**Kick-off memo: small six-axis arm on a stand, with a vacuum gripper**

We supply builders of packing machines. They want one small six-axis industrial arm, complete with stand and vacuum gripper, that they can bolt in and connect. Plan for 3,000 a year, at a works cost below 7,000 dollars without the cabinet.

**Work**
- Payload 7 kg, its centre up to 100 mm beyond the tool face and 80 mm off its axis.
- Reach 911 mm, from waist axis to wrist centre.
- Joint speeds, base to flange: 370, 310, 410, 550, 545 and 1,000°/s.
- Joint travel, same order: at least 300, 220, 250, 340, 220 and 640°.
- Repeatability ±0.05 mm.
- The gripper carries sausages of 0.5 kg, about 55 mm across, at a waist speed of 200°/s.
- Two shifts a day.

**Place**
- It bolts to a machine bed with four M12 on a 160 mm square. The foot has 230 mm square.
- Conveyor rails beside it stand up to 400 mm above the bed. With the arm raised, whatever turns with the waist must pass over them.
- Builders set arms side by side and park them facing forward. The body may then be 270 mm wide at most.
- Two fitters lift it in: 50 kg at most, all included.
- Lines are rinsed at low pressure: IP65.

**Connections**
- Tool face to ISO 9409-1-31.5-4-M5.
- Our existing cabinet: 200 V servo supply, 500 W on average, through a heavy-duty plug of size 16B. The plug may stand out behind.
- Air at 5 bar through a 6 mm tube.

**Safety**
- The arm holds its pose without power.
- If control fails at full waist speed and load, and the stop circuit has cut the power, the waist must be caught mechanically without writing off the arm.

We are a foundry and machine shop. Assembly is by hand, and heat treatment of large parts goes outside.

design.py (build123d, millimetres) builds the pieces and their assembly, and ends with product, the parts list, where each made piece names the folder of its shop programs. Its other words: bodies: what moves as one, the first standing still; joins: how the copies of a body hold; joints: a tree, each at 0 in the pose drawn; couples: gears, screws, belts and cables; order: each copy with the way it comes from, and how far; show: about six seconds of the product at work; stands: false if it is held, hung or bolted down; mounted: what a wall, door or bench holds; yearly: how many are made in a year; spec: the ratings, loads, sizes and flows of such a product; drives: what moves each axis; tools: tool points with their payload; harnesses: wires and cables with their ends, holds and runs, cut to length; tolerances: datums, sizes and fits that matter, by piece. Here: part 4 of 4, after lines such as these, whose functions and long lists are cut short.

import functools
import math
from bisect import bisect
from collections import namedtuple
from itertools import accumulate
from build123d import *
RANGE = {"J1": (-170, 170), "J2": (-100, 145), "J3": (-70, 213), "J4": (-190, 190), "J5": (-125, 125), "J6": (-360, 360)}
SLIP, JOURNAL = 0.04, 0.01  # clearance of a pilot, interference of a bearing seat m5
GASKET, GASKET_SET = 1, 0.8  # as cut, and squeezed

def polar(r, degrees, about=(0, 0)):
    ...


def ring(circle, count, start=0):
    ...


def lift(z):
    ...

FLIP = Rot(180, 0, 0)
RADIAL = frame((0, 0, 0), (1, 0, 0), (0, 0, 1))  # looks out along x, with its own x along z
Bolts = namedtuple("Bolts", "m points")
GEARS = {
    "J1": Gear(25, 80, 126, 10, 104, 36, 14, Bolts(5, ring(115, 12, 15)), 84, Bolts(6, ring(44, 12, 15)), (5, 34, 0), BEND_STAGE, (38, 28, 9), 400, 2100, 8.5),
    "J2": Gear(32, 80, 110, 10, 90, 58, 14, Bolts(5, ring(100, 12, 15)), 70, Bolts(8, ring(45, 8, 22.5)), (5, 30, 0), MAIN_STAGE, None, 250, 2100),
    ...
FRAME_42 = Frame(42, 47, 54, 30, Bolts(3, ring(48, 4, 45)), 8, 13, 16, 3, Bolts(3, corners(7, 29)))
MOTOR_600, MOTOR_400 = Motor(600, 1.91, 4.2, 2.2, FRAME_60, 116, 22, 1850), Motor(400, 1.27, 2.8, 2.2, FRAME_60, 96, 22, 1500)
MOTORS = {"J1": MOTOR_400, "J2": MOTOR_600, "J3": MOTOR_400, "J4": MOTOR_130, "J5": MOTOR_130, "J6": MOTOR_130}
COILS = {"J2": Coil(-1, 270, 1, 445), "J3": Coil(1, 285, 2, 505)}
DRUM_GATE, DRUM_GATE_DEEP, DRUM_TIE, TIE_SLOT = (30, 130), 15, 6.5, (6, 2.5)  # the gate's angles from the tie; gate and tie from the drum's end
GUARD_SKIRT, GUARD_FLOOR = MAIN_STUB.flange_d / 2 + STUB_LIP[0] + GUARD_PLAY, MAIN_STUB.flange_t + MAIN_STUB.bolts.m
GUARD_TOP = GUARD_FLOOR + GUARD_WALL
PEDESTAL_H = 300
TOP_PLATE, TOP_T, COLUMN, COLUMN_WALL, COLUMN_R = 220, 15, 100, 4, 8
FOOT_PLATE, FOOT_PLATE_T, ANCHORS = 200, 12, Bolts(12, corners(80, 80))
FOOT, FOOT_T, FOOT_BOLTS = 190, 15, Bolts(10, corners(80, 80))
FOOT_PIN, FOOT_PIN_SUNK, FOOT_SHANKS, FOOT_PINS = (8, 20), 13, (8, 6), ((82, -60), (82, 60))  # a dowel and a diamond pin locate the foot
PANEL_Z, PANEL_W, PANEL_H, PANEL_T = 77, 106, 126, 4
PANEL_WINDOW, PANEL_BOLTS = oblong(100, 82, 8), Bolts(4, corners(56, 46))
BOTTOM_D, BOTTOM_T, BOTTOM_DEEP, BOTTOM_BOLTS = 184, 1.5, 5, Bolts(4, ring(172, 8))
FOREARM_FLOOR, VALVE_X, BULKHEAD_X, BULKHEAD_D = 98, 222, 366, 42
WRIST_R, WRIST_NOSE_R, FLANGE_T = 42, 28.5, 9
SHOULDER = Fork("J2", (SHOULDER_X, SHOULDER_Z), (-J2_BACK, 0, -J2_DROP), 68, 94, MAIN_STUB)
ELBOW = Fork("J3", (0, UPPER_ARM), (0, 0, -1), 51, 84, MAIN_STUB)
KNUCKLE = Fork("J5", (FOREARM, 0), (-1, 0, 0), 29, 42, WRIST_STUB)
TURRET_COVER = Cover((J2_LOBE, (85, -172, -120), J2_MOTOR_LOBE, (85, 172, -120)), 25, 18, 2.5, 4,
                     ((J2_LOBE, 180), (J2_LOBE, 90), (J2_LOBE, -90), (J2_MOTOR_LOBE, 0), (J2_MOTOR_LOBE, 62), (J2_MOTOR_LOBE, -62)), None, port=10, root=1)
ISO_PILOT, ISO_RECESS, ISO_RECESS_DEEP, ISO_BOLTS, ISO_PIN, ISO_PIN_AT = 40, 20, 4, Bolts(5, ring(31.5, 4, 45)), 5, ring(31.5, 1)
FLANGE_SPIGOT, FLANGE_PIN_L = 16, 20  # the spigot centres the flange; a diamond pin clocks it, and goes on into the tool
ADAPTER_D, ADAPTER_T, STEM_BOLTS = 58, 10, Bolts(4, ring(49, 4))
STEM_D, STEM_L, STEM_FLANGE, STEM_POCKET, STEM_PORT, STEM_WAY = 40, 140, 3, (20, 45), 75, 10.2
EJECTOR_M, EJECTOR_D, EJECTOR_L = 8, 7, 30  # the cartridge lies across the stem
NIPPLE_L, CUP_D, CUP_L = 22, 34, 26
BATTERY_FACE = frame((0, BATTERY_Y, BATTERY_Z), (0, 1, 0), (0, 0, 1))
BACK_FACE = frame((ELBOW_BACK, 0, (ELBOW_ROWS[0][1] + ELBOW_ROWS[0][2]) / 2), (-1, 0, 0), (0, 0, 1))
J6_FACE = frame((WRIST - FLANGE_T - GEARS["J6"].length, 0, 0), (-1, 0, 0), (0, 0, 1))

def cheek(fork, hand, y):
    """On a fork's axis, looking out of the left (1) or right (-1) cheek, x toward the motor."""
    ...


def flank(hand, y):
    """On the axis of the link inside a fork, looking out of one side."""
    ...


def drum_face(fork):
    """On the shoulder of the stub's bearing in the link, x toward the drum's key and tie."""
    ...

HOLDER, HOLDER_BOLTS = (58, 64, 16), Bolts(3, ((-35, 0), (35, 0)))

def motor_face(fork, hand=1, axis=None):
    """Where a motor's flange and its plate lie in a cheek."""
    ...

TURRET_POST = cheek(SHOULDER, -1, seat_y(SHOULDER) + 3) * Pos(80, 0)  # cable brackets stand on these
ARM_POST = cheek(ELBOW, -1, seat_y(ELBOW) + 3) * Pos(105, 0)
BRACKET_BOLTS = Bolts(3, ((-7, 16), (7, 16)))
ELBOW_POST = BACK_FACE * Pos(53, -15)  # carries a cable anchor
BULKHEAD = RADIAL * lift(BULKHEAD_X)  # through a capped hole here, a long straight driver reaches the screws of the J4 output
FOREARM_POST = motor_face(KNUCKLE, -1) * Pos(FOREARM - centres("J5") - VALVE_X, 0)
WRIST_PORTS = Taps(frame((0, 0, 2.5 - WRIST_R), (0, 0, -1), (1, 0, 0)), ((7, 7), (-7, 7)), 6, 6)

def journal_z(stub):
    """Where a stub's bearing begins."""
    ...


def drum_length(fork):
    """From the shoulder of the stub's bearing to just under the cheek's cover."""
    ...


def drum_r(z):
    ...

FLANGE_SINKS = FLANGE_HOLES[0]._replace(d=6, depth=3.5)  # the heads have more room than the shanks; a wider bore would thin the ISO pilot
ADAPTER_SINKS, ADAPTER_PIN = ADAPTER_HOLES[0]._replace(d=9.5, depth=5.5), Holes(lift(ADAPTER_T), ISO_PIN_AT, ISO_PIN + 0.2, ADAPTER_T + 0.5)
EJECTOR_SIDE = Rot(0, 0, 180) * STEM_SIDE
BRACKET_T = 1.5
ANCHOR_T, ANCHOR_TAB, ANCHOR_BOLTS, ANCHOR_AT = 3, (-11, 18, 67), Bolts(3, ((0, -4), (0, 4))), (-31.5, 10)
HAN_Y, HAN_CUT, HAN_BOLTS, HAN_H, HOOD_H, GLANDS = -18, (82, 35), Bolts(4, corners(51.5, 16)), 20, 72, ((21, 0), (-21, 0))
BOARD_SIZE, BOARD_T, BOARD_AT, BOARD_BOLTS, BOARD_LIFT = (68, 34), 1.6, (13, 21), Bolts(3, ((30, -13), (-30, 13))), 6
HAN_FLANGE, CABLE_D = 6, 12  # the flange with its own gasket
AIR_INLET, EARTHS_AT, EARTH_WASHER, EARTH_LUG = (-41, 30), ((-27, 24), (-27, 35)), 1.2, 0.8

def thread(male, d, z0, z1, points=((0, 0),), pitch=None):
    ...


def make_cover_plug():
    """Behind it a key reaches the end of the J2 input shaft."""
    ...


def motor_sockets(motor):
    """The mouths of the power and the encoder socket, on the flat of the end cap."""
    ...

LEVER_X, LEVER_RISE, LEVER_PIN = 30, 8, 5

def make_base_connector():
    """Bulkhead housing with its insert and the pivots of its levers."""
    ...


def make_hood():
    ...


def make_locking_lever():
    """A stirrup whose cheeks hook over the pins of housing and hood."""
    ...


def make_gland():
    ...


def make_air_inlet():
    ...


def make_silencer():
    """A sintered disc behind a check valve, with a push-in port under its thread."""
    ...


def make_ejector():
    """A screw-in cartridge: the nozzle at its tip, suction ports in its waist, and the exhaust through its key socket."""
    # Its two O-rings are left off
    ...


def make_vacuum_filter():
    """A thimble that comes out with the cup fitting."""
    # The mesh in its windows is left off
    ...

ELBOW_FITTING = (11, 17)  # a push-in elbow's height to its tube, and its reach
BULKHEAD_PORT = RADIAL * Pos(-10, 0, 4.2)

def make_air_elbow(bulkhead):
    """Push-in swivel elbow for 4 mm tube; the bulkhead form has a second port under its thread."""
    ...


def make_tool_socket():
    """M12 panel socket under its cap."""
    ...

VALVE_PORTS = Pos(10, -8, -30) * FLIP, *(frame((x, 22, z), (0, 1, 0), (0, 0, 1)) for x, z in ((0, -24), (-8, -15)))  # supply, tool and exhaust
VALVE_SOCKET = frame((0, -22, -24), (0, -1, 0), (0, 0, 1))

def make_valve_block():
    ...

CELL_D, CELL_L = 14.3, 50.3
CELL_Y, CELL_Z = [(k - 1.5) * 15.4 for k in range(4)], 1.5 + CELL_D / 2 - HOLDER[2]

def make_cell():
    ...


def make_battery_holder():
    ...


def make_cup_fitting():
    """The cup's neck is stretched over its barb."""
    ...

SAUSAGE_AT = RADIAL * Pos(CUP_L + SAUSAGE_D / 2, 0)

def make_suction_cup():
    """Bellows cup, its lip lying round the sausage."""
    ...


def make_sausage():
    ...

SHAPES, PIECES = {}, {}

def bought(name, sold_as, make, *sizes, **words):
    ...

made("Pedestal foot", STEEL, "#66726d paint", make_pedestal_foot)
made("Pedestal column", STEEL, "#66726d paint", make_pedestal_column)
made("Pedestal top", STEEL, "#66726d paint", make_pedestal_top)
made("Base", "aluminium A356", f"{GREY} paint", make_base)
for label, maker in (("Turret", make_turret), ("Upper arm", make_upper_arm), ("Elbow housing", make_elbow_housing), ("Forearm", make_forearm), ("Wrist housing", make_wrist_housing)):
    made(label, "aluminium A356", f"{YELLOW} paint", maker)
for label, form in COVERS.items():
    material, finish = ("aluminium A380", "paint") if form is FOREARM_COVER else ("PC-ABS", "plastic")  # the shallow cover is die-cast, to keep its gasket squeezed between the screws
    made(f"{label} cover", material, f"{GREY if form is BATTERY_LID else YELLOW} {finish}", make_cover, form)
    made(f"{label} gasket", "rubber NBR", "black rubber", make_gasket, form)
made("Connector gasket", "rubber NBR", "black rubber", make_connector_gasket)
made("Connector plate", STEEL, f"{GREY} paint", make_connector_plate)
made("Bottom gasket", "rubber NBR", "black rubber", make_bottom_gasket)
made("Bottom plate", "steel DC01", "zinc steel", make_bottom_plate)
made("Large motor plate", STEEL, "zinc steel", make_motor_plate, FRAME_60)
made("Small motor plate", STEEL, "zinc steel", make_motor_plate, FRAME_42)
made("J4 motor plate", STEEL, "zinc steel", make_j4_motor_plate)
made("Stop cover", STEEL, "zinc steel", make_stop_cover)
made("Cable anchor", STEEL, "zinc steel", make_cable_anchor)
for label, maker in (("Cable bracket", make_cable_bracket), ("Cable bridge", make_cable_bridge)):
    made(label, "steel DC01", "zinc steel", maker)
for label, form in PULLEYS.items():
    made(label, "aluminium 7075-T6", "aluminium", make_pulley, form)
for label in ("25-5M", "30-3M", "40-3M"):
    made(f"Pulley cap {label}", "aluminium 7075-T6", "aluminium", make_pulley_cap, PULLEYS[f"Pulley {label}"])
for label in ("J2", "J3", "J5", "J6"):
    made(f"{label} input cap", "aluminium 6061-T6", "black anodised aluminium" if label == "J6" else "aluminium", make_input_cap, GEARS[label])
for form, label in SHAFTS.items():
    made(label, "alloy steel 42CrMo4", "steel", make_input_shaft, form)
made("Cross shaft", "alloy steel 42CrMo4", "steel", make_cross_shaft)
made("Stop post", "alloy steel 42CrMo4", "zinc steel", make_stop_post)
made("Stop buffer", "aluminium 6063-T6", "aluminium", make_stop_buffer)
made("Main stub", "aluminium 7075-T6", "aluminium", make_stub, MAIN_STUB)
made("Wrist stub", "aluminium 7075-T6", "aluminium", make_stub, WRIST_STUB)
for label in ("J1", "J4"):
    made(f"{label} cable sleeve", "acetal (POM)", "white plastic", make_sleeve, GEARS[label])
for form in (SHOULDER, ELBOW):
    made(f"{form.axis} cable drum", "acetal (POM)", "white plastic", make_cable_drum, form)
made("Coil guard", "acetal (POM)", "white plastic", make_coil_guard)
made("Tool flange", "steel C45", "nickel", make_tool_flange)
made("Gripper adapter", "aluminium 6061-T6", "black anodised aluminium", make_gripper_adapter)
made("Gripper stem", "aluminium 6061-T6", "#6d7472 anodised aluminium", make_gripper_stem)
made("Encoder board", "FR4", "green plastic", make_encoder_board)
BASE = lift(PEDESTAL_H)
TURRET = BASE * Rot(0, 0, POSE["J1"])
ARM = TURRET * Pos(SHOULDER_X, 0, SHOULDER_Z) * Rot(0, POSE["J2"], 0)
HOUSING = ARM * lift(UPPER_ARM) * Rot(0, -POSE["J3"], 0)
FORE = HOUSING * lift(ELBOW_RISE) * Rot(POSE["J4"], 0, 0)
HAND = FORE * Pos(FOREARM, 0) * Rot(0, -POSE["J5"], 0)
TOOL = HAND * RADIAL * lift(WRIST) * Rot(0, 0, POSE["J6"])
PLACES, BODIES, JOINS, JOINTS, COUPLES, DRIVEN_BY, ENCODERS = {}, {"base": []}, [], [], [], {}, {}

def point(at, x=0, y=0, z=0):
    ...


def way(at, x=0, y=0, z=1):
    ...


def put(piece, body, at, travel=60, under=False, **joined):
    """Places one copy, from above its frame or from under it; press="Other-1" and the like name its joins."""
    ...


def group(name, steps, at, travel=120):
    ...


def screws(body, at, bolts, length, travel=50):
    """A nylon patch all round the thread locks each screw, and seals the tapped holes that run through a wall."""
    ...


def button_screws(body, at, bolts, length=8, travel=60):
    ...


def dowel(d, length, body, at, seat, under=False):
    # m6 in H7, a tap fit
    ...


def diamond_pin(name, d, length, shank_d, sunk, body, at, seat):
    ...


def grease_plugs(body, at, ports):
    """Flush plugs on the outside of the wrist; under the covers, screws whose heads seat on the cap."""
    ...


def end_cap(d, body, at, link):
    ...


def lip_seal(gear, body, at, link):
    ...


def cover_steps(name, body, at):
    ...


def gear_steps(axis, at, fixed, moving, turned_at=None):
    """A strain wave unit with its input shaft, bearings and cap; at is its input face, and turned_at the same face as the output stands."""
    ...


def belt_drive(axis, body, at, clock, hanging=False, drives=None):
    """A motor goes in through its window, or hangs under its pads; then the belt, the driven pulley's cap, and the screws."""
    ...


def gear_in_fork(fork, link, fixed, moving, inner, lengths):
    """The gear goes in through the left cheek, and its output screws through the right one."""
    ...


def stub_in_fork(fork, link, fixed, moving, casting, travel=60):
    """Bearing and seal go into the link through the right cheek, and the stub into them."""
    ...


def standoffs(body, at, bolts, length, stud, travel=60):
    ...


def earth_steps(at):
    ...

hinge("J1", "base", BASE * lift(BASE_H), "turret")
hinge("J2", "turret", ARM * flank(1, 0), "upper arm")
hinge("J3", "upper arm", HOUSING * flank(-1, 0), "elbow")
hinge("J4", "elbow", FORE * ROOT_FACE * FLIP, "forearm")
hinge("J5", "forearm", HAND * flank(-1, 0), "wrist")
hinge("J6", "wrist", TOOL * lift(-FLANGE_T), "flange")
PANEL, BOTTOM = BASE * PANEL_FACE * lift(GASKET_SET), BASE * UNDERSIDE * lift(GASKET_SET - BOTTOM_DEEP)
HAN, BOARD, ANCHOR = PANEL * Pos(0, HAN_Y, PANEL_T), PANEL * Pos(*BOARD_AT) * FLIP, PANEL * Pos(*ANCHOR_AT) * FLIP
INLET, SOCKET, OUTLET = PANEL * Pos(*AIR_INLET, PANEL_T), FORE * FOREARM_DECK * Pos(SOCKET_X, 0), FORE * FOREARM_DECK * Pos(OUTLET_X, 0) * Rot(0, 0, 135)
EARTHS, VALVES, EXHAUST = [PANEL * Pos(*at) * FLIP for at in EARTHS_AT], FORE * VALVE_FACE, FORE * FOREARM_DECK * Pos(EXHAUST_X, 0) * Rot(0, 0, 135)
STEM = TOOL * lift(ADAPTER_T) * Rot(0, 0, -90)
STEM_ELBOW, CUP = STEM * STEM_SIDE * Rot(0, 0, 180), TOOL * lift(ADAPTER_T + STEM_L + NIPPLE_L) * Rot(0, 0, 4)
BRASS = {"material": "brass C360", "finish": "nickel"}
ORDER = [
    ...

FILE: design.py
    screws("forearm", FORE * RADIAL * lift(FOREARM_FLOOR), GEARS["J4"].out, 16, 400), end_cap(BULKHEAD_D, "forearm", FORE * BULKHEAD, "Forearm-1"),
    # wrist
    *group("wrist", [put("Wrist housing", "wrist", HAND), lip_seal(GEARS["J5"], "wrist", HAND * flank(1, KNUCKLE.half), "Wrist housing-1"), grease_plugs("wrist", HAND, WRIST_PORTS)], FORE * RADIAL),
    *gear_in_fork(KNUCKLE, FORE, "forearm", "wrist", HAND, (12, 10)), *belt_drive("J5", "forearm", FORE * motor_face(KNUCKLE), -90),
    *group("J6 gear", gear_steps("J6", HAND * J6_FACE, "wrist", "flange"), TOOL), screws("wrist", HAND * J6_FACE * FLIP * lift(GEARS["J6"].flange_t), GEARS["J6"].bolts, 30),
    *stub_in_fork(KNUCKLE, FORE, "forearm", "wrist", "Wrist housing-1"), *belt_drive("J6", "forearm", FORE * motor_face(KNUCKLE, -1, "J6"), 90, drives="J6 cross shaft"),
    put("Tool flange", "flange", TOOL), screws("flange", TOOL * lift(-FLANGE_SINKS.depth), Bolts(GEARS["J6"].out.m, FLANGE_SINKS.points), 12),
    # brackets, valves, sockets and the connector plate
    put("Cable bracket", "turret", TURRET * TURRET_POST), screws("turret", TURRET * TURRET_POST * lift(BRACKET_T), BRACKET_BOLTS, 6),
    put("Cable bracket", "upper arm", ARM * ARM_POST), screws("upper arm", ARM * ARM_POST * lift(BRACKET_T), BRACKET_BOLTS, 6),
    put("Cable anchor", "elbow", HOUSING * ELBOW_POST * lift(ANCHOR_T) * FLIP, 90, under=True), screws("elbow", HOUSING * ELBOW_POST * lift(ANCHOR_T), ANCHOR_BOLTS, 8),
    put("Cable bridge", "forearm", FORE * FOREARM_POST), screws("forearm", FORE * FOREARM_POST * lift(BRACKET_T), FRAME_42.ears, 6),
    put(bought("Valve block", "valve block, two 5/2 double solenoid valves 24 V 1 W with a common exhaust", make_valve_block, grams=110, material="aluminium 6061-T6", finish="aluminium"),
        "forearm", VALVES), screws("forearm", VALVES * lift(3), FRAME_42.ears, 8),
    put(bought("Tool socket", "M12 panel socket, 8 pins, with cap", make_tool_socket, grams=15, material="brass C360", finish="black plastic", threads=thread(True, 12, 0, -8, pitch=1)), "forearm", SOCKET),
    put(bought("Air outlet", "push-in bulkhead swivel elbow M10x1, tube 4", make_air_elbow, True, grams=14, material="brass C360", finish="black plastic",
               threads=thread(True, 10, 0, -6, pitch=1)), "forearm", OUTLET),
    put(bought("Exhaust silencer", "bulkhead exhaust silencer M10x1 with check valve, tube 4", make_silencer, threads=thread(True, 10, 0, -6, pitch=1), **BRASS), "forearm", EXHAUST),
    put("Connector gasket", "base", PANEL * lift(-(GASKET_SET + GASKET) / 2)),
    *group("connector plate", [
        put("Connector plate", "base", PANEL),
        put(bought("Base connector", "heavy-duty bulkhead housing 16B with gasket and 72-pin insert, 250 V 10 A, with leading PE contact", make_base_connector, grams=190, material="aluminium A380", finish="#70746c paint"), "base", HAN),
        screws("base", HAN * lift(HAN_FLANGE), HAN_BOLTS, 10),
        put(bought("Air inlet", "push-in bulkhead fitting M10x1, tube 6 to 4", make_air_inlet, threads=thread(True, 10, 0, -7, pitch=1), **BRASS), "base", INLET),
        *[s for at in EARTHS for s in earth_steps(at)],
        standoffs("base", BOARD, BOARD_BOLTS, BOARD_LIFT, PANEL_T), put("Encoder board", "base", BOARD * lift(BOARD_LIFT)), screws("base", BOARD * lift(BOARD_LIFT + BOARD_T), BOARD_BOLTS, 6),
        put("Cable anchor", "base", ANCHOR), screws("base", ANCHOR * lift(ANCHOR_T), ANCHOR_BOLTS, 6, 70)], PANEL),
    screws("base", PANEL * lift(PANEL_T), PANEL_BOLTS, 10),
    # backup cells and covers
    put(bought("Battery holder", "battery holder 4 x AA, flanged, with leads", make_battery_holder, grams=25, material="ABS", finish="black plastic"), "base", BASE * BATTERY_FACE),
    screws("base", BASE * BATTERY_FACE * lift(1.5), HOLDER_BOLTS, 6),
    *[{**put(bought("Cell", "CELL AA", make_cell), "base", BASE * BATTERY_FACE * Pos(0, y, CELL_Z) * Rot(0, 90 * (-1) ** k, 0) * lift(-CELL_L / 2), snap="Battery holder-1"),
       "from": way(BATTERY_FACE)} for k, y in enumerate(CELL_Y)],
    *cover_steps("Battery", "base", BASE * BATTERY_FACE), *cover_steps("Elbow", "elbow", HOUSING * BACK_FACE),
    *[s for name, body, link, fork in (("Turret", "turret", TURRET, SHOULDER), ("Arm", "upper arm", ARM, ELBOW), ("Forearm", "forearm", FORE, KNUCKLE))
      for hand in (1, -1) for s in cover_steps(name, body, link * cheek(fork, hand, fork.rim))],
    *[put(bought("Cover plug", f"blanking plug for a {TURRET_COVER.port} mm hole", make_cover_plug, material="TPE", finish="#9a8a55 plastic"), "turret", at * lift(TURRET_COVER.high),
          snap=f"Turret cover-{k}") for k, at in enumerate(PLACES["Turret cover"], 1)],
    put("Bottom gasket", "base", BOTTOM * lift(-(GASKET_SET + GASKET) / 2)), put("Bottom plate", "base", BOTTOM), button_screws("base", BOTTOM * lift(BOTTOM_T), BOTTOM_BOLTS),
    # pedestal, MIG welded; the arm is set on its two pins
    *group("pedestal", [put("Pedestal foot", "base", Pos()), put("Pedestal column", "base", lift(FOOT_PLATE_T), weld="Pedestal foot-1"),
                        put("Pedestal top", "base", lift(PEDESTAL_H - TOP_T), weld="Pedestal column-1"),
                        dowel(*FOOT_PIN, "base", BASE * Pos(*FOOT_PINS[0], -FOOT_PIN_SUNK), "Pedestal top-1"),
                        diamond_pin("Diamond pin", *FOOT_PIN, FOOT_SHANKS[1], FOOT_PIN_SUNK, "base", BASE * Pos(*FOOT_PINS[1], -FOOT_PIN_SUNK), "Pedestal top-1")], FLIP),
    *[{"put": screws("base", BASE * lift(FOOT_T), Bolts(FOOT_BOLTS.m, [spot]), 30)["put"], "path": [[0, 0, 35], [*spot, 0]]} for spot in FOOT_BOLTS.points],
    # the cabinet's plug; each lever swings on the housing's pins and goes over centre on those of the hood
    put(bought("Plug hood", "heavy-duty hood 16B with 72-pin insert, earthed by its leading PE contact, two entries", make_hood, grams=280, material="aluminium A380", finish="#70746c paint",
               threads=thread(False, 20, HOOD_H, HOOD_H - 10, GLANDS, 1.5)), "base", HAN * lift(HAN_H)),
    *[{**put(bought("Locking lever", "locking clip for heavy-duty housing 16B", make_locking_lever, material="stainless spring steel 301", finish="steel"), "base", at, clamp="Plug hood-1"),
       "from": way(at, 1, 0, 0)} for at in (HAN * Rot(0, 0, turn) * Pos(LEVER_X, 0, HAN_H) for turn in (0, 180))],
    *[put(bought("Cable gland", "cable gland M20x1.5", make_gland, threads=thread(True, 20, 0, -6, pitch=1.5), **BRASS), "base", HAN * Pos(x, y, HAN_H + HOOD_H)) for x, y in GLANDS],
    # vacuum gripper; only clean compressed air passes through the arm, and what the cup sucks in stays in the filter or leaves at the stem
    put("Gripper adapter", "flange", TOOL), screws("flange", TOOL * lift(ADAPTER_T - ADAPTER_SINKS.depth), ISO_BOLTS, 12),
    put("Gripper stem", "flange", STEM), screws("flange", STEM * lift(STEM_FLANGE), STEM_BOLTS, 12, 160),
    put(bought("Air elbow", "push-in swivel elbow M5, tube 4", make_air_elbow, False, grams=6, material="brass C360", finish="black plastic", threads=thread(True, 5, 0, -5)), "flange", STEM_ELBOW),

    put(bought("Vacuum ejector", "vacuum ejector cartridge M8x1, nozzle 0.8, with O-rings", make_ejector, material="stainless steel 303", finish="steel",
               threads=thread(True, EJECTOR_M, 0, -6, pitch=1)), "flange", STEM * EJECTOR_SIDE),
    *group("cup fitting", [
        put(bought("Cup fitting", "barbed suction cup fitting M12, thread sealed", make_cup_fitting, material="aluminium 6061-T6", finish="chrome", threads=thread(True, 12, 0, -10)), "flange", STEM * lift(STEM_L)),
        put(bought("Vacuum filter", "push-in mesh filter for suction cup fittings", make_vacuum_filter, material="PP", finish="white plastic"), "flange", STEM * lift(STEM_L - 10) * FLIP,
            press="Cup fitting-1")], STEM),
    put(bought("Suction cup", f"bellows suction cup {CUP_D} mm, food grade", make_suction_cup, material="silicone", finish="#16241f plastic"), "flange", CUP, snap="Cup fitting-1"),
    {**put(bought("Sausage", "sausage", make_sausage, grams=520, finish="#6e2a1c plastic", prop=True), "flange", CUP * SAUSAGE_AT), "from": way(CUP)},
]

# ================================================================ wiring
# Fuses, amplifiers, supplies and the two-channel stop chain stand in the cabinet; a stop opens its contactors and lets the six brakes close.
#   200 V three-phase, one amplifier to each motor: J1 and J3 2.8 A, J2 4.2 A, J4 to J6 1 A, three times that for seconds; harness "Arm", and beyond J4 "Forearm"
#   24 V, one brake output to each motor, 0.3 A; the same harnesses
#   24 V, four valve coils of 0.05 A and the tool socket with 0.7 A, three inputs and three outputs; the same harnesses
#   5 V, 0.6 A, and six screened data pairs: "Encoder link" to the encoder board, then "Arm" and "Forearm" to each encoder
#   6 V from four cells, under 1 mA and limited to 27 mA on the board, keeps the encoders' turn counts; harness "Cells"
# Protective earth comes over the connector's leading contact to the first earth screw; harness "Earth". The six motor earths start at the second,
# and each link that holds 200 V is earthed by its motor, through a bare, bolted seat.
# Each screen has a drain wire on a pin of its own in every plug; the board joins them to the connector plate through its standoffs.
# Across J1 and J4 the wires lie loose and greased, with no sleeve, so that each turns by itself, and a loose turn takes up the twist.
# At J2 and J3 nothing twists in the stub: the bundle is tied to the link's drum, and a greased clock spring under the cheek's cover takes the travel in bending.
# In these springs the bundle is laid up like a rope, so that each wire passes inside and outside the bend and all keep the same length.
DATA_PINS = [net for a, b in (("J1", "J2"), ("J3", "J4"), ("J5", "J6")) for net in (f"{a}_D+", f"{a}_D-", "SHIELD", "SHIELD", f"{b}_D+", f"{b}_D-")]
CABINET_PINS, SUPPLY_PINS = ["+5V", "GND", *DATA_PINS], ["VBAT"] * 6 + ["+5V", "GND"] * 6 + ["GND"] * 4  # 20, 18 and 22 ways: no plug fits another socket
TOOL_PINS = ["+24V", "0V", "RI1", "RI2", "RI3", "RO5", "RO6", "RO7"]
VALVE_PINS = ["RO1", "RO2", "RO3", "RO4", "VALVE_0V"]
CONTACT_PITCH, CONTACT_ROW = 5, 6
AT_PLATE = {"after": "Cable anchor-2"}  # connected before the connector plate goes on
J1_COIL = [(*polar(28, 90 - 60 * k, (-30, -18)), 39 + 4 * k) for k in range(7)]
J4_COIL = [(125 + 10 * k, *polar(24, 120 + 60 * k)) for k in range(8)]
BUNDLE_R = 5
AIR_TUBE = {"kind": "PU hose 4x2.5", "d": 4}


def end(copy, by, at, **words):
    return {"on": copy, "by": by, "at": point(at), "out": way(at), "row": way(at, 0, 1, 0), **words}


def contacts(first_row, count, **words):
    at = HAN * Pos(CONTACT_PITCH * (first_row - 5.5), 0, -8) * FLIP
    pins = {str(k + 1): point(at, CONTACT_PITCH * (k // CONTACT_ROW), CONTACT_PITCH * (k % CONTACT_ROW - 2.5)) for k in range(count)}
    return end("Base connector-1", "ferrule", at * Pos(CONTACT_PITCH * ((count - 1) // CONTACT_ROW) / 2, 0), pins=pins, **words)


def tie(copy, at):
    return {"tie": copy, "at": point(at), "along": way(at, 1, 0, 0)}


def via(link, *spots):
    return [point(link, *spot) for spot in spots]


def drum_tie(fork, link):
    z = drum_length(fork) - DRUM_TIE
    return tie(f"{fork.axis} cable drum-1", link * drum_face(fork) * Pos(drum_r(z) + BUNDLE_R, 0, z) * Rot(0, 0, 90))


def clock_spring(fork, link, bracket, start):
    """The run from the bracket in a cheek: over the guard, and round the drum up to its tie."""
    coil, at = COILS[fork.axis], link * drum_face(fork)
    foot = (at.inverse() * bracket).position
    heading = math.degrees(math.atan2(foot.Y, foot.X))
    wrap = -coil.hand * heading % 360 + 360 * coil.laps - 90
    low, high = GUARD_TOP - journal_z(fork.stub) + BUNDLE_R, drum_length(fork) - DRUM_TIE
    r, count = drum_r(high) + BUNDLE_R, round(wrap / 30)
    bulge = math.pi / 2 * ((coil.length - math.hypot(foot.X, foot.Y, r)) / math.radians(wrap) - r)
    spots = [(*polar(r + bulge * math.sin(math.pi * t), coil.hand * wrap * (t - 1)), low + (high - low) * t ** 2) for t in (k / count for k in range(count))]
    rim = (*polar(GUARD_SKIRT + BUNDLE_R, heading + coil.hand * 15), low)
    return {"via": [start, coil.length, *via(at, rim, *spots), f"{fork.axis} drum"], "cover": "twisted"}


def through_drum(fork, link):
    """From a drum's tie in by its gate, and down its bore."""
    hand = COILS[fork.axis].hand
    return via(link * drum_face(fork) * lift(drum_length(fork)), (17, hand * 16, -DRUM_TIE), (1, hand * 15, -9), (-8, hand * 4, -22))


def data_pins(axis, nets):
    """The pins of an axis's pair in a plug, and of the drain wire beside it."""
    first = nets.index(f"{axis}_D+") + 1
    return first, first + 1, first + 2 if int(axis[1]) % 2 else first - 1


def data_pair(axis, start, start_pins, finish, finish_pins):
    cores = zip((f"{axis}_D+", f"{axis}_D-", "SHIELD"), start_pins, finish_pins, ("white", "blue", "grey"))
    return {"kind": "1x2x0.08 twisted screened robot cable with drain wire", "d": 2, "from": start, "to": finish,
            "cores": [[net, str(a), str(b), colour, 0.02] for net, a, b, colour in cores]}


def elbow_plugs(other, hand):
    """The plug pairs and the tube union under the elbow cover; the forearm's housings go on once its contacts are through J4."""
    return {name: {"by": kind, "body": "elbow", "mates": f"{other}.{name}", "at": point(HOUSING, *spot), "out": way(HOUSING, hand, 0, 0), "row": way(HOUSING),
                   **({"fitted_in_place": True} if hand < 0 else {})}
            for name, kind, spot in (("wrist power", "Micro-Fit 2x6", (-32, 6, 70)), ("wrist signals", "DF11 26", (-32, 29, 64)), ("wrist air", "fitting", (-32, 17, 62)))}


def io_wires(start, tool, valves, valve_first):
    """The leads of the tool socket, and of the valves."""
    return [*([net, f"{start}.{k + 1}", f"{tool}.{k + 1}", "AWG26 PTFE flex grey", 0.7 if k < 2 else 0.2] for k, net in enumerate(TOOL_PINS)),
            *([net, f"{start}.{len(TOOL_PINS) + k + 1}", f"{valves}.{valve_first + k}", "AWG26 PTFE flex violet", 0.1] for k, net in enumerate(VALVE_PINS))]


def earth_lug(k):
    return {"on": f"Earth screw, nylon patch-{k + 1}", "by": "ring M4", "at": point(EARTHS[k], z=EARTH_WASHER), "out": way(EARTHS[k], 0, 0.6, 0.8), "row": way(EARTHS[k])}


IO_COUNT = len(TOOL_PINS + VALVE_PINS)
ARM_HARNESS = {
    "name": "Arm", "after": "Cable bridge-1",
    "ends": {"power": contacts(3, 30, **AT_PLATE), "io": contacts(0, IO_COUNT, **AT_PLATE), "air": end("Air inlet-1", "fitting", INLET * lift(-16) * FLIP, **AT_PLATE),
             "data": {"board": "Encoder board-1", "ref": "J2", **AT_PLATE}, "supplies": {"board": "Encoder board-1", "ref": "J3", **AT_PLATE},
             "earth": earth_lug(1), **elbow_plugs("Forearm", 1)},
    "holds": {"base": tie("Cable anchor-2", BASE * Pos(-48, 10, 38)), "turret": tie("Cable bracket-1", TURRET * TURRET_POST * lift(8)), "arm": tie("Cable bracket-2", ARM * ARM_POST * lift(7.5)),
              "elbow": tie("Cable anchor-1", HOUSING * Pos(-4, -15, 50)), "J2 drum": drum_tie(SHOULDER, ARM), "J3 drum": drum_tie(ELBOW, HOUSING),
              "J2 tape": {"by": "tape", "on": "Turret-1", "at": point(TURRET, -18, -52, 252), "along": way(TURRET, 0.8, 1, 0)},
              "J3 tape": {"by": "tape", "on": ENCODERS["J3"][0], "at": point(ARM, 0, -21.5, 274), "along": way(ARM)}},
    "runs": [["power", 85, *via(BASE, (-84, -12, 62), (-72, 2, 42)), "base"], ["io", 70, "base"], ["data", 105, *via(BASE, (-78, 24, 88), (-74, 20, 54)), "base"],
             ["supplies", 80, *via(BASE, (-82, 24, 70), (-76, 20, 48)), "base"], ["air", 60, "base"], ["earth", 105, "base"],
             ["base", 510, *via(BASE, *J1_COIL, (-6, 4, 78), (0, 0, 104), (0, 0, 180)), *via(TURRET, (8, -8, 204), (9, -28, 216), (-4, -52, 221), (-20, -72, 226), (-14, -88, 245)), "turret"],
             clock_spring(SHOULDER, ARM, TURRET * TURRET_POST, "turret"),
             {"via": ["J2 drum", 440, *through_drum(SHOULDER, ARM), *via(ARM, (4, -58, 6), (0, -38, 32), (0, -34, 120), (0, -42, 200), (0, -62, 280)), "arm"], "cover": "ties"},
             clock_spring(ELBOW, HOUSING, ARM * ARM_POST, "arm"),
             {"via": ["J3 drum", 195, *through_drum(ELBOW, HOUSING), *via(HOUSING, (-8, -36, 8), (-30, -24, 20), (-42, -18, 38), (-26, -15, 50)), "elbow"], "cover": "ties"},
             ["turret", 125, *via(TURRET, (0, -83, 287), (-20, -80, 285), (-36, -80, 256), (-32, -70, 239)), "J2 tape"],
             ["arm", 140, *via(ARM, (-14, -72, 352), (-28, -70, 335), (-22, -50, 303), (-6, -30, 294)), "J3 tape"],
             ["elbow", 92, *via(HOUSING, (12, -10, 49), (21, 3, 58), (6, 6, 70)), "wrist power"], ["elbow", 118, *via(HOUSING, (18, -11, 49), (29, 8, 56), (10, 28, 63)), "wrist signals"],
             ["elbow", 106, *via(HOUSING, (16, -11, 49), (26, 4, 54), (10, 17, 61)), "wrist air"]],
    "wires": io_wires("io", "wrist signals", "wrist signals", len(TOOL_PINS) + 1), "cables": [{**AIR_TUBE, "from": "air", "to": "wrist air"}],
}
FOREARM_HARNESS = {
    "name": "Forearm", "after": "Cable bridge-1",
    "ends": {**elbow_plugs("Arm", -1), "valves": end("Valve block-1", "JST GH 5", VALVES * VALVE_SOCKET), "supply": end("Valve block-1", "fitting", VALVES * VALVE_PORTS[0]),
             "tool": end("Tool socket-1", "solder", SOCKET * lift(-8) * FLIP, pins={str(k): point(SOCKET, x, y, -8) for k, (x, y) in enumerate(ring(6, 8), 1)})},
    "holds": {"root": tie("J4 motor plate-1", HOUSING * Pos(-6, 0, 26)), "forearm": tie("Cable bridge-1", FORE * FOREARM_POST * Pos(4, 0, -5))},
    "runs": [["wrist power", 105, *via(HOUSING, (-60, 4, 54), (-46, 1, 30)), "root"], ["wrist signals", 110, *via(HOUSING, (-58, 20, 52), (-46, 5, 31)), "root"],
             ["wrist air", 100, *via(HOUSING, (-52, 11, 50), (-42, 3, 30)), "root"],
             ["root", 390, *via(HOUSING, (12, 0, 31), (30, 0, 35), (100, 0, 35)), *via(FORE, *J4_COIL), "forearm"],
             ["forearm", 125, *via(FORE, (240, -14, -10), (238, 0, -36)), "valves"], ["forearm", 115, *via(FORE, (238, -22, -12), (232, -15, -32), (214, -16, -24)), "supply"],
             ["forearm", 115, *via(FORE, (236, -23, 10), (243, -12, 26)), "tool"]],
    "wires": io_wires("wrist signals", "tool", "valves", 1), "cables": [{**AIR_TUBE, "from": "wrist air", "to": "supply"}],
}
# Each motor's branch: its hold and link, then the length and way of the power leads, and of the encoder leads.
BRANCHES = {
    "J1": ("base", BASE, (110, (-20, 24, 28), (15, 34, 15)), (95, (-20, 14, 24), (12, 16, 14))),
    "J2": ("J2 tape", TURRET, (62, (2, -34, 249), (2, -22, 246)), (62, (4, -32, 238))),
    "J3": ("J3 tape", ARM, (48, (6, -21, 246)), (92, (-2, -34, 248), (-6, -26, 228), (-8, -10, 242))),
    "J4": ("elbow", HOUSING, (125, (12, -22, 44), (0, -28, 34), (-34, -14, 18)), (150, (16, -4, 46), (4, 18, 44), (-30, 18, 26))),
    "J5": ("forearm", FORE, (150, (240, -20, -18), (256, -8, -38), (305, -14, -38), (327, -32, -32)), (130, (240, -22, -14), (256, -14, -30), (296, -22, -30))),
    "J6": ("forearm", FORE, (120, (241, -12, -14), (244, 4, -33), (256, 26, -34)), (125, (243, -14, -12), (250, 0, -28), (272, 22, -28))),
}


def add_leads(harness, axis, starts, finishes):
    """One motor's leads through a harness: the pins of its nine wires at each end, then the plug and pins of its data pair."""
    amps = MOTORS[axis].amps
    phase, brake = f"AWG{20 if amps > 3 else 22 if amps > 1 else 26} PTFE flex 600 V", "AWG26 PTFE flex 600 V"
    wires = [*((f"{axis}_{net}", f"{phase} {colour}", amps) for net, colour in zip("UVW", ("red", "white", "black"))),
             (f"{axis}_BK+", f"{brake} orange", 0.3), (f"{axis}_BK-", f"{brake} brown", 0.3), ("PE", f"{phase} green-yellow", 0),
             *((net, f"AWG28 PTFE flex {colour}", 0.1) for net, colour in (("+5V", "red"), ("GND", "black"), ("VBAT", "yellow")))]
    harness["wires"] += [[net, a, b, size, load] for (net, size, load), a, b in zip(wires, starts, finishes)]
    harness["cables"].append(data_pair(axis, *starts[-1], *finishes[-1]))


def plug_pins(power, signals, before=0, signals_before=0):
    """A motor's pins in a power plug and a signal plug, after so many others."""
    return [*(f"{power}.{before + k}" for k in range(1, 7)), *(f"{signals}.{signals_before + k}" for k in (1, 2, 3)), (signals, [signals_before + k for k in (4, 5, 6)])]


for number, (label, (hold, link, *ways)) in enumerate(BRANCHES.items()):
    (cap, cap_at), plugs, loom = ENCODERS[label], (f"{label} power", f"{label} encoder"), FOREARM_HARNESS if hold == "forearm" else ARM_HARNESS
    for plug, kind, socket, (length, *spots) in zip(plugs, ("Micro-Fit 2x3", "JST GH 6"), motor_sockets(MOTORS[label]), ways):
        loom["ends"][plug] = end(cap, kind, cap_at * socket, keyed="marked with its axis, and cut to reach only that motor")
        loom["runs"].append([hold, length, *via(link, *spots), plug])
    source = [*(f"power.{5 * number + k}" for k in range(1, 6)), "earth.1", *(f"supplies.{pin}" for pin in (7 + 2 * number, 8 + 2 * number, 1 + number)),
              ("data", data_pins(label, DATA_PINS))]
    if loom is FOREARM_HARNESS:
        at_elbow = plug_pins("wrist power", "wrist signals", 6 * (number - 4), IO_COUNT + 6 * (number - 4))
        add_leads(ARM_HARNESS, label, source, at_elbow)
        source = at_elbow
    add_leads(loom, label, source, plug_pins(*plugs))


def hose(name, start, finish, length, spots, tube, **words):
    return {"name": name, "ends": {"a": start, "b": finish}, "runs": [["a", length, *spots, "b"]], "cables": [{**tube, "from": "a", "to": "b"}], **words}


def cabinet_cable(name, k, kind, amps, length, *spots):
    """From the plug through its gland, and down through the table to the cabinet."""
    gland = PLACES["Cable gland"][k - 1]
    return {"name": name, "ends": {"a": end("Plug hood-1", "ferrule", gland * lift(-10), fitted_in_place=True), "b": {"by": "open", "at": point(BASE, *spots[-1], -PEDESTAL_H), "out": [0, 0, 1]}},
            "holds": {"gland": {"by": f"Cable gland-{k}", "at": point(gland, z=15), "along": way(gland)}},
            "runs": [["a", 20, "gland", length, *via(BASE, *spots[:-1]), "b"]], "cables": [{"kind": kind, "d": CABLE_D, "amps": amps, "from": "a", "to": "b"}]}


ELBOW_MOUTH = RADIAL * Pos(ELBOW_FITTING[0], 0, ELBOW_FITTING[1])
HARNESSES = [
    ARM_HARNESS, FOREARM_HARNESS,
    {"name": "Encoder link", "after": "Encoder board-1", "ends": {"insert": contacts(8, len(CABINET_PINS)), "board": {"board": "Encoder board-1", "ref": "J1"}},
     "runs": [["insert", 52, "board"]], "wires": [["+5V", "insert.1", "board.1", "AWG22 red", 0.6], ["GND", "insert.2", "board.2", "AWG22 black", 0.6]],
     "cables": [data_pair(axis, "insert", data_pins(axis, CABINET_PINS), "board", data_pins(axis, CABINET_PINS)) for axis in RANGE]},
    {"name": "Earth", "after": "Earth screw, nylon patch-1", "ends": {"insert": end("Base connector-1", "screw", HAN * Pos(-36, 0, -8) * FLIP), "plate": earth_lug(0)},
     "runs": [["insert", 54, *via(BASE, (-87, -2, 45)), "plate"]], "wires": [["PE", "insert.1", "plate.1", "1.5 mm2 flex green-yellow"]]},
    {"name": "Cells", "after": "Air outlet-1", "ends": {"holder": end("Battery holder-1", "lead", BASE * BATTERY_FACE * Pos(0, -20, -HOLDER[2]) * FLIP), "board": {"board": "Encoder board-1", "ref": "BT1"}},
     "runs": [["holder", 130, "board"]], "wires": [["CELLS", "holder.1", "board.1", "AWG24 red", 0.03], ["GND", "holder.2", "board.2", "AWG24 black", 0.03]]},
    hose("Tool air line", end("Valve block-1", "fitting", VALVES * VALVE_PORTS[1]), end("Air outlet-1", "fitting", OUTLET * BULKHEAD_PORT), 85,
         via(FORE, (238, 14, 38), (268, 15, 39)), AIR_TUBE, after="Air outlet-1"),
    hose("Exhaust line", end("Valve block-1", "fitting", VALVES * VALVE_PORTS[2]), end("Exhaust silencer-1", "fitting", EXHAUST * BULKHEAD_PORT), 106,
         via(FORE, (246, 21, 37), (298, 18, 37)), AIR_TUBE, after="Exhaust silencer-1"),
    hose("Gripper hose", end("Air outlet-1", "fitting", OUTLET * ELBOW_MOUTH), end("Air elbow-1", "fitting", STEM_ELBOW * ELBOW_MOUTH), 580,
         via(FORE, (238, 50, 58), (195, 88, 20), (198, 102, -42), (262, 92, -78), (340, 65, -75), (400, 40, -110)), {**AIR_TUBE, "kind": "PU hose 4x2.5 blue"}),
    cabinet_cable("Power cable", 1, "1x1.5+9x0.5+21x0.25 cable black", MOTOR_600.amps, 555, (-260, -22, 70), (-270, -28, 0), (-245, -42, -70), (-185, -75, -110), (-100, -110, -150), (-40, -125, -215), (-25, -128)),
    cabinet_cable("Signal cable", 2, "29x0.14+4x0.5 screened cable black", 0.7, 538, (-256, -20, 26), (-258, -24, -20), (-222, -42, -70), (-165, -68, -100), (-80, -98, -140), (-15, -110, -215), (0, -112)),
]


def copies(name):
    piece = SHAPES[name]()
    return [at * piece for at in PLACES[name]]


if __name__ == "__main__":
    assembly = Compound(children=[
        *copies("Base"),  # Base
        *copies("J1 circular spline"),  # J1 circular spline
        *copies("J1 flexspline"),  # J1 flexspline
        *copies("J1 wave generator"),  # J1 wave generator
        *copies("Dowel 5x10"),  # Dowel 5x10
        *copies("Hollow pulley 30-5M"),  # Hollow pulley 30-5M
        *copies("Screw M3x20, nylon patch"),  # Screw M3x20, nylon patch
        *copies("Screw M5x20, nylon patch"),  # Screw M5x20, nylon patch
        *copies("Stop post"),  # Stop post
        *copies("Stop buffer"),  # Stop buffer
        *copies("Stop cover"),  # Stop cover
        *copies("Button screw M4x8, nylon patch"),  # Button screw M4x8, nylon patch
        *copies("Motor 400 W stator"),  # Motor 400 W stator
        *copies("Motor 400 W rotor"),  # Motor 400 W rotor
        *copies("Motor 400 W brake"),  # Motor 400 W brake
        *copies("Motor 400 W encoder"),  # Motor 400 W encoder
        *copies("Key 5x5x12"),  # Key 5x5x12
        *copies("Pulley 25-5M"),  # Pulley 25-5M
        *copies("Large motor plate"),  # Large motor plate
        *copies("Screw M5x10, nylon patch"),  # Screw M5x10, nylon patch
        *copies("Pulley cap 25-5M"),  # Pulley cap 25-5M
        *copies("Countersunk screw M5x12, nylon patch"),  # Countersunk screw M5x12, nylon patch
        *copies("J1 belt"),  # J1 belt
        *copies("Screw M4x12, nylon patch"),  # Screw M4x12, nylon patch
        *copies("Turret"),  # Turret
        *copies("J1 cable sleeve"),  # J1 cable sleeve
        *copies("V-ring seal"),  # V-ring seal
        *copies("Screw M6x20, nylon patch"),  # Screw M6x20, nylon patch
        *copies("End cap 55"),  # End cap 55
        *copies("Upper arm"),  # Upper arm
        *copies("Lip seal 90x104x6"),  # Lip seal 90x104x6
        *copies("J2 circular spline"),  # J2 circular spline
        *copies("J2 flexspline"),  # J2 flexspline
        *copies("J2 wave generator"),  # J2 wave generator
        *copies("Main input shaft"),  # Main input shaft
        *copies("J2 input cap"),  # J2 input cap
        *copies("O-ring 84.5x1.5"),  # O-ring 84.5x1.5
        *copies("E-clip 12"),  # E-clip 12
        *copies("Grease plug M4, thread sealed"),  # Grease plug M4, thread sealed
        *copies("Bearing 6803 inner ring"),  # Bearing 6803 inner ring
        *copies("Bearing 6803 outer ring"),  # Bearing 6803 outer ring
        *copies("Bearing 688 inner ring"),  # Bearing 688 inner ring
        *copies("Bearing 688 outer ring"),  # Bearing 688 outer ring
        *copies("Pulley 36-5M"),  # Pulley 36-5M
        *copies("O-ring 88.5x1"),  # O-ring 88.5x1
        *copies("Screw M5x25, nylon patch"),  # Screw M5x25, nylon patch
        *copies("Screw M8x20, nylon patch"),  # Screw M8x20, nylon patch
        *copies("Main stub"),  # Main stub
        *copies("O-ring 65.5x1.5"),  # O-ring 65.5x1.5
        *copies("J2 cable drum"),  # J2 cable drum
        *copies("J3 cable drum"),  # J3 cable drum
        *copies("Coil guard"),  # Coil guard
        *copies("Bearing 6810 inner ring"),  # Bearing 6810 inner ring
        *copies("Bearing 6810 outer ring"),  # Bearing 6810 outer ring
        *copies("Lip seal 55x65x4"),  # Lip seal 55x65x4
        *copies("Screw M5x12, nylon patch"),  # Screw M5x12, nylon patch
        *copies("Motor 600 W stator"),  # Motor 600 W stator
        *copies("Motor 600 W rotor"),  # Motor 600 W rotor
        *copies("Motor 600 W brake"),  # Motor 600 W brake
        *copies("Motor 600 W encoder"),  # Motor 600 W encoder
        *copies("J2 belt"),  # J2 belt
        *copies("Elbow housing"),  # Elbow housing
        *copies("Lip seal 72x86x6"),  # Lip seal 72x86x6
        *copies("J3 circular spline"),  # J3 circular spline
        *copies("J3 flexspline"),  # J3 flexspline
        *copies("J3 wave generator"),  # J3 wave generator
        *copies("J3 input cap"),  # J3 input cap
        *copies("O-ring 67.5x1.5"),  # O-ring 67.5x1.5
        *copies("O-ring 70.5x1"),  # O-ring 70.5x1
        *copies("Screw M5x30, nylon patch"),  # Screw M5x30, nylon patch
        *copies("Screw M6x16, nylon patch"),  # Screw M6x16, nylon patch
        *copies("J3 belt"),  # J3 belt
        *copies("J4 circular spline"),  # J4 circular spline
        *copies("J4 flexspline"),  # J4 flexspline
        *copies("J4 wave generator"),  # J4 wave generator
        *copies("O-ring 56x1.5"),  # O-ring 56x1.5
        *copies("Dowel 4x10"),  # Dowel 4x10
        *copies("Hollow pulley 40-3M"),  # Hollow pulley 40-3M
        *copies("Screw M3x12, nylon patch"),  # Screw M3x12, nylon patch
        *copies("Screw M4x16, nylon patch"),  # Screw M4x16, nylon patch
        *copies("Motor 130 W stator"),  # Motor 130 W stator
        *copies("Motor 130 W rotor"),  # Motor 130 W rotor
        *copies("Motor 130 W brake"),  # Motor 130 W brake
        *copies("Motor 130 W encoder"),  # Motor 130 W encoder
        *copies("Key 2x2x6"),  # Key 2x2x6
        *copies("Pulley 30-3M"),  # Pulley 30-3M
        *copies("J4 motor plate"),  # J4 motor plate
        *copies("Screw M3x8, nylon patch"),  # Screw M3x8, nylon patch
        *copies("Pulley cap 30-3M"),  # Pulley cap 30-3M
        *copies("Countersunk screw M3x8, nylon patch"),  # Countersunk screw M3x8, nylon patch
        *copies("J4 belt"),  # J4 belt
        *copies("Screw M4x10, nylon patch"),  # Screw M4x10, nylon patch
        *copies("Forearm"),  # Forearm
        *copies("Lip seal 70x84x6"),  # Lip seal 70x84x6
        *copies("J4 cable sleeve"),  # J4 cable sleeve
        *copies("End cap 42"),  # End cap 42
        *copies("Wrist housing"),  # Wrist housing
        *copies("Lip seal 54x68x6"),  # Lip seal 54x68x6
        *copies("Grease plug M6, thread sealed"),  # Grease plug M6, thread sealed
        *copies("J5 circular spline"),  # J5 circular spline
        *copies("J5 flexspline"),  # J5 flexspline
        *copies("J5 wave generator"),  # J5 wave generator
        *copies("J5 input shaft"),  # J5 input shaft
        *copies("J5 input cap"),  # J5 input cap
        *copies("O-ring 46.5x1.5"),  # O-ring 46.5x1.5
        *copies("O-ring 52.5x1"),  # O-ring 52.5x1
        *copies("E-clip 5"),  # E-clip 5
        *copies("Bearing 6800 inner ring"),  # Bearing 6800 inner ring
        *copies("Bearing 6800 outer ring"),  # Bearing 6800 outer ring
        *copies("Bearing 684 inner ring"),  # Bearing 684 inner ring
        *copies("Bearing 684 outer ring"),  # Bearing 684 outer ring
        *copies("Button screw M4x10, nylon patch"),  # Button screw M4x10, nylon patch
        *copies("Pulley 40-3M"),  # Pulley 40-3M
        *copies("Small motor plate"),  # Small motor plate
        *copies("Pulley cap 40-3M"),  # Pulley cap 40-3M
        *copies("J5 belt"),  # J5 belt
        *copies("J6 circular spline"),  # J6 circular spline
        *copies("J6 flexspline"),  # J6 flexspline
        *copies("J6 wave generator"),  # J6 wave generator
        *copies("Diamond pin 5x20"),  # Diamond pin 5x20
        *copies("J6 input shaft"),  # J6 input shaft
        *copies("J6 input cap"),  # J6 input cap
        *copies("O-ring 38.5x1.5"),  # O-ring 38.5x1.5
        *copies("Shim 4x5"),  # Shim 4x5
        *copies("O-ring 19.5x1.5"),  # O-ring 19.5x1.5
        *copies("Mitre gear"),  # Mitre gear
        *copies("Spring pin 2x12"),  # Spring pin 2x12
        *copies("Screw M3x30, nylon patch"),  # Screw M3x30, nylon patch
        *copies("Wrist stub"),  # Wrist stub
        *copies("O-ring 41.5x1.5"),  # O-ring 41.5x1.5
        *copies("Cross shaft"),  # Cross shaft
        *copies("Shim 10x12"),  # Shim 10x12
        *copies("Bearing 6806 inner ring"),  # Bearing 6806 inner ring
        *copies("Bearing 6806 outer ring"),  # Bearing 6806 outer ring
        *copies("Lip seal 35x42x4"),  # Lip seal 35x42x4
        *copies("J6 belt"),  # J6 belt
        *copies("Tool flange"),  # Tool flange
        *copies("Cable bracket"),  # Cable bracket
        *copies("Screw M3x6, nylon patch"),  # Screw M3x6, nylon patch
        *copies("Cable anchor"),  # Cable anchor
        *copies("Cable bridge"),  # Cable bridge
        *copies("Valve block"),  # Valve block
        *copies("Tool socket"),  # Tool socket
        *copies("Air outlet"),  # Air outlet
        *copies("Exhaust silencer"),  # Exhaust silencer
        *copies("Connector gasket"),  # Connector gasket
        *copies("Connector plate"),  # Connector plate
        *copies("Base connector"),  # Base connector
        *copies("Air inlet"),  # Air inlet
        *copies("Earth washer"),  # Earth washer
        *copies("Earth screw, nylon patch"),  # Earth screw, nylon patch
        *copies("Standoff M3x6"),  # Standoff M3x6
        *copies("Encoder board"),  # Encoder board
        *copies("Battery holder"),  # Battery holder
        *copies("Cell"),  # Cell
        *copies("Battery gasket"),  # Battery gasket
        *copies("Battery cover"),  # Battery cover
        *copies("Elbow gasket"),  # Elbow gasket
        *copies("Elbow cover"),  # Elbow cover
        *copies("Turret gasket"),  # Turret gasket
        *copies("Turret cover"),  # Turret cover
        *copies("Arm gasket"),  # Arm gasket
        *copies("Arm cover"),  # Arm cover
        *copies("Forearm gasket"),  # Forearm gasket
        *copies("Forearm cover"),  # Forearm cover
        *copies("Cover plug"),  # Cover plug
        *copies("Bottom gasket"),  # Bottom gasket
        *copies("Bottom plate"),  # Bottom plate
        *copies("Pedestal foot"),  # Pedestal foot
        *copies("Pedestal column"),  # Pedestal column
        *copies("Pedestal top"),  # Pedestal top
        *copies("Dowel 8x20"),  # Dowel 8x20
        *copies("Diamond pin"),  # Diamond pin
        *copies("Screw M10x30, nylon patch"),  # Screw M10x30, nylon patch
        *copies("Plug hood"),  # Plug hood
        *copies("Locking lever"),  # Locking lever
        *copies("Cable gland"),  # Cable gland
        *copies("Gripper adapter"),  # Gripper adapter
        *copies("Gripper stem"),  # Gripper stem
        *copies("Air elbow"),  # Air elbow
        *copies("Vacuum ejector"),  # Vacuum ejector
        *copies("Cup fitting"),  # Cup fitting
        *copies("Vacuum filter"),  # Vacuum filter
        *copies("Suction cup"),  # Suction cup
        *copies("Sausage"),  # Sausage
    ])

# Rated and peak N m at the joint, and degrees a second. Rated: at most 68% of the motor's torque through belt and gear, and within the gear's average torque; peak: within its repeated peak.
# With 7 kg at the wrist's rated offset and the arm level, J2 holds 147 N m and J3 65.
RATINGS = {"J1": (82, 178, 370), "J2": (149, 305, 310), "J3": (69, 137, 410), "J4": (16.6, 44, 550), "J5": (16.6, 34, 545), "J6": (9.4, 23, 1000)}

product = {
    "name": "Six-axis industrial robot arm, 7 kg, with vacuum gripper and pedestal",
    "yearly": 3000,
    "pieces": PIECES, "bodies": BODIES, "joins": JOINS, "joints": JOINTS, "couples": COUPLES, "order": ORDER,
    "drives": [{"joint": axis, "by": DRIVEN_BY[axis], "rated": rated, "peak": peak, "speed": speed, "brake": True, **({"with": "J5"} if axis == "J6" else {})}
               for axis, (rated, peak, speed) in RATINGS.items()],
    "tools": [{"on": "Tool flange-1", "at": point(TOOL), "payload_kg": 7}],  # at the flange; this gripper's one cup carries 0.5 kg at up to 220 degrees a second of J1
    "harnesses": HARNESSES,
    "tolerances": {"Tool flange": {"datums": [[0, ISO_PILOT / 2 - 1, -FLANGE_T], [0, (FLANGE_SPIGOT - SLIP) / 2, -FLANGE_T - 1]],
                                   "features": [{"at": [*ISO_PIN_AT[0], -FLANGE_T / 2], "size": "H7", "position": 0.02}]},
                   **{name: {"features": [{"at": [x, y, 4], "size": "H7", "position": zone} for x, y in FOOT_PINS]} for name, zone in (("Base", 0.03), ("Pedestal top", 0.06))}},
    "show": [{"move": {"J1": 96, "J2": 20, "J3": 10, "J5": 10, "J6": 90}, "seconds": 1.2}, {"move": {"J2": 48, "J3": 28, "J5": 20}, "seconds": 0.8},
             {"move": {"J2": 5, "J3": 25, "J4": 90, "J5": 40, "J6": -90}, "seconds": 1.2}, {"move": {"J1": -72, "J2": 35, "J3": 15, "J4": 0, "J5": 20, "J6": -280}, "seconds": 1.6},
             {"move": dict.fromkeys(RANGE, 0), "seconds": 1.2}],
    "stands": False, "mounted": ["Pedestal foot-1"],
    "spec": {"grams": 41000, "volts": 200, "watts": 500, "mates": [["Tool flange-1", "PCD 31.5"]],
             "flows": [{"of": "air", "bar": 5, "in": point(STEM_ELBOW * ELBOW_MOUTH, z=-2), "out": point(STEM * EJECTOR_SIDE, z=-2), "bore": 0.7},  # through the ejector's nozzle
                       {"of": "air", "bar": 0.6, "in": point(CUP, z=3), "out": point(STEM * EJECTOR_SIDE, z=-2), "bore": 1.5}]},  # 0.6 bar of vacuum, drawn from the cup
}
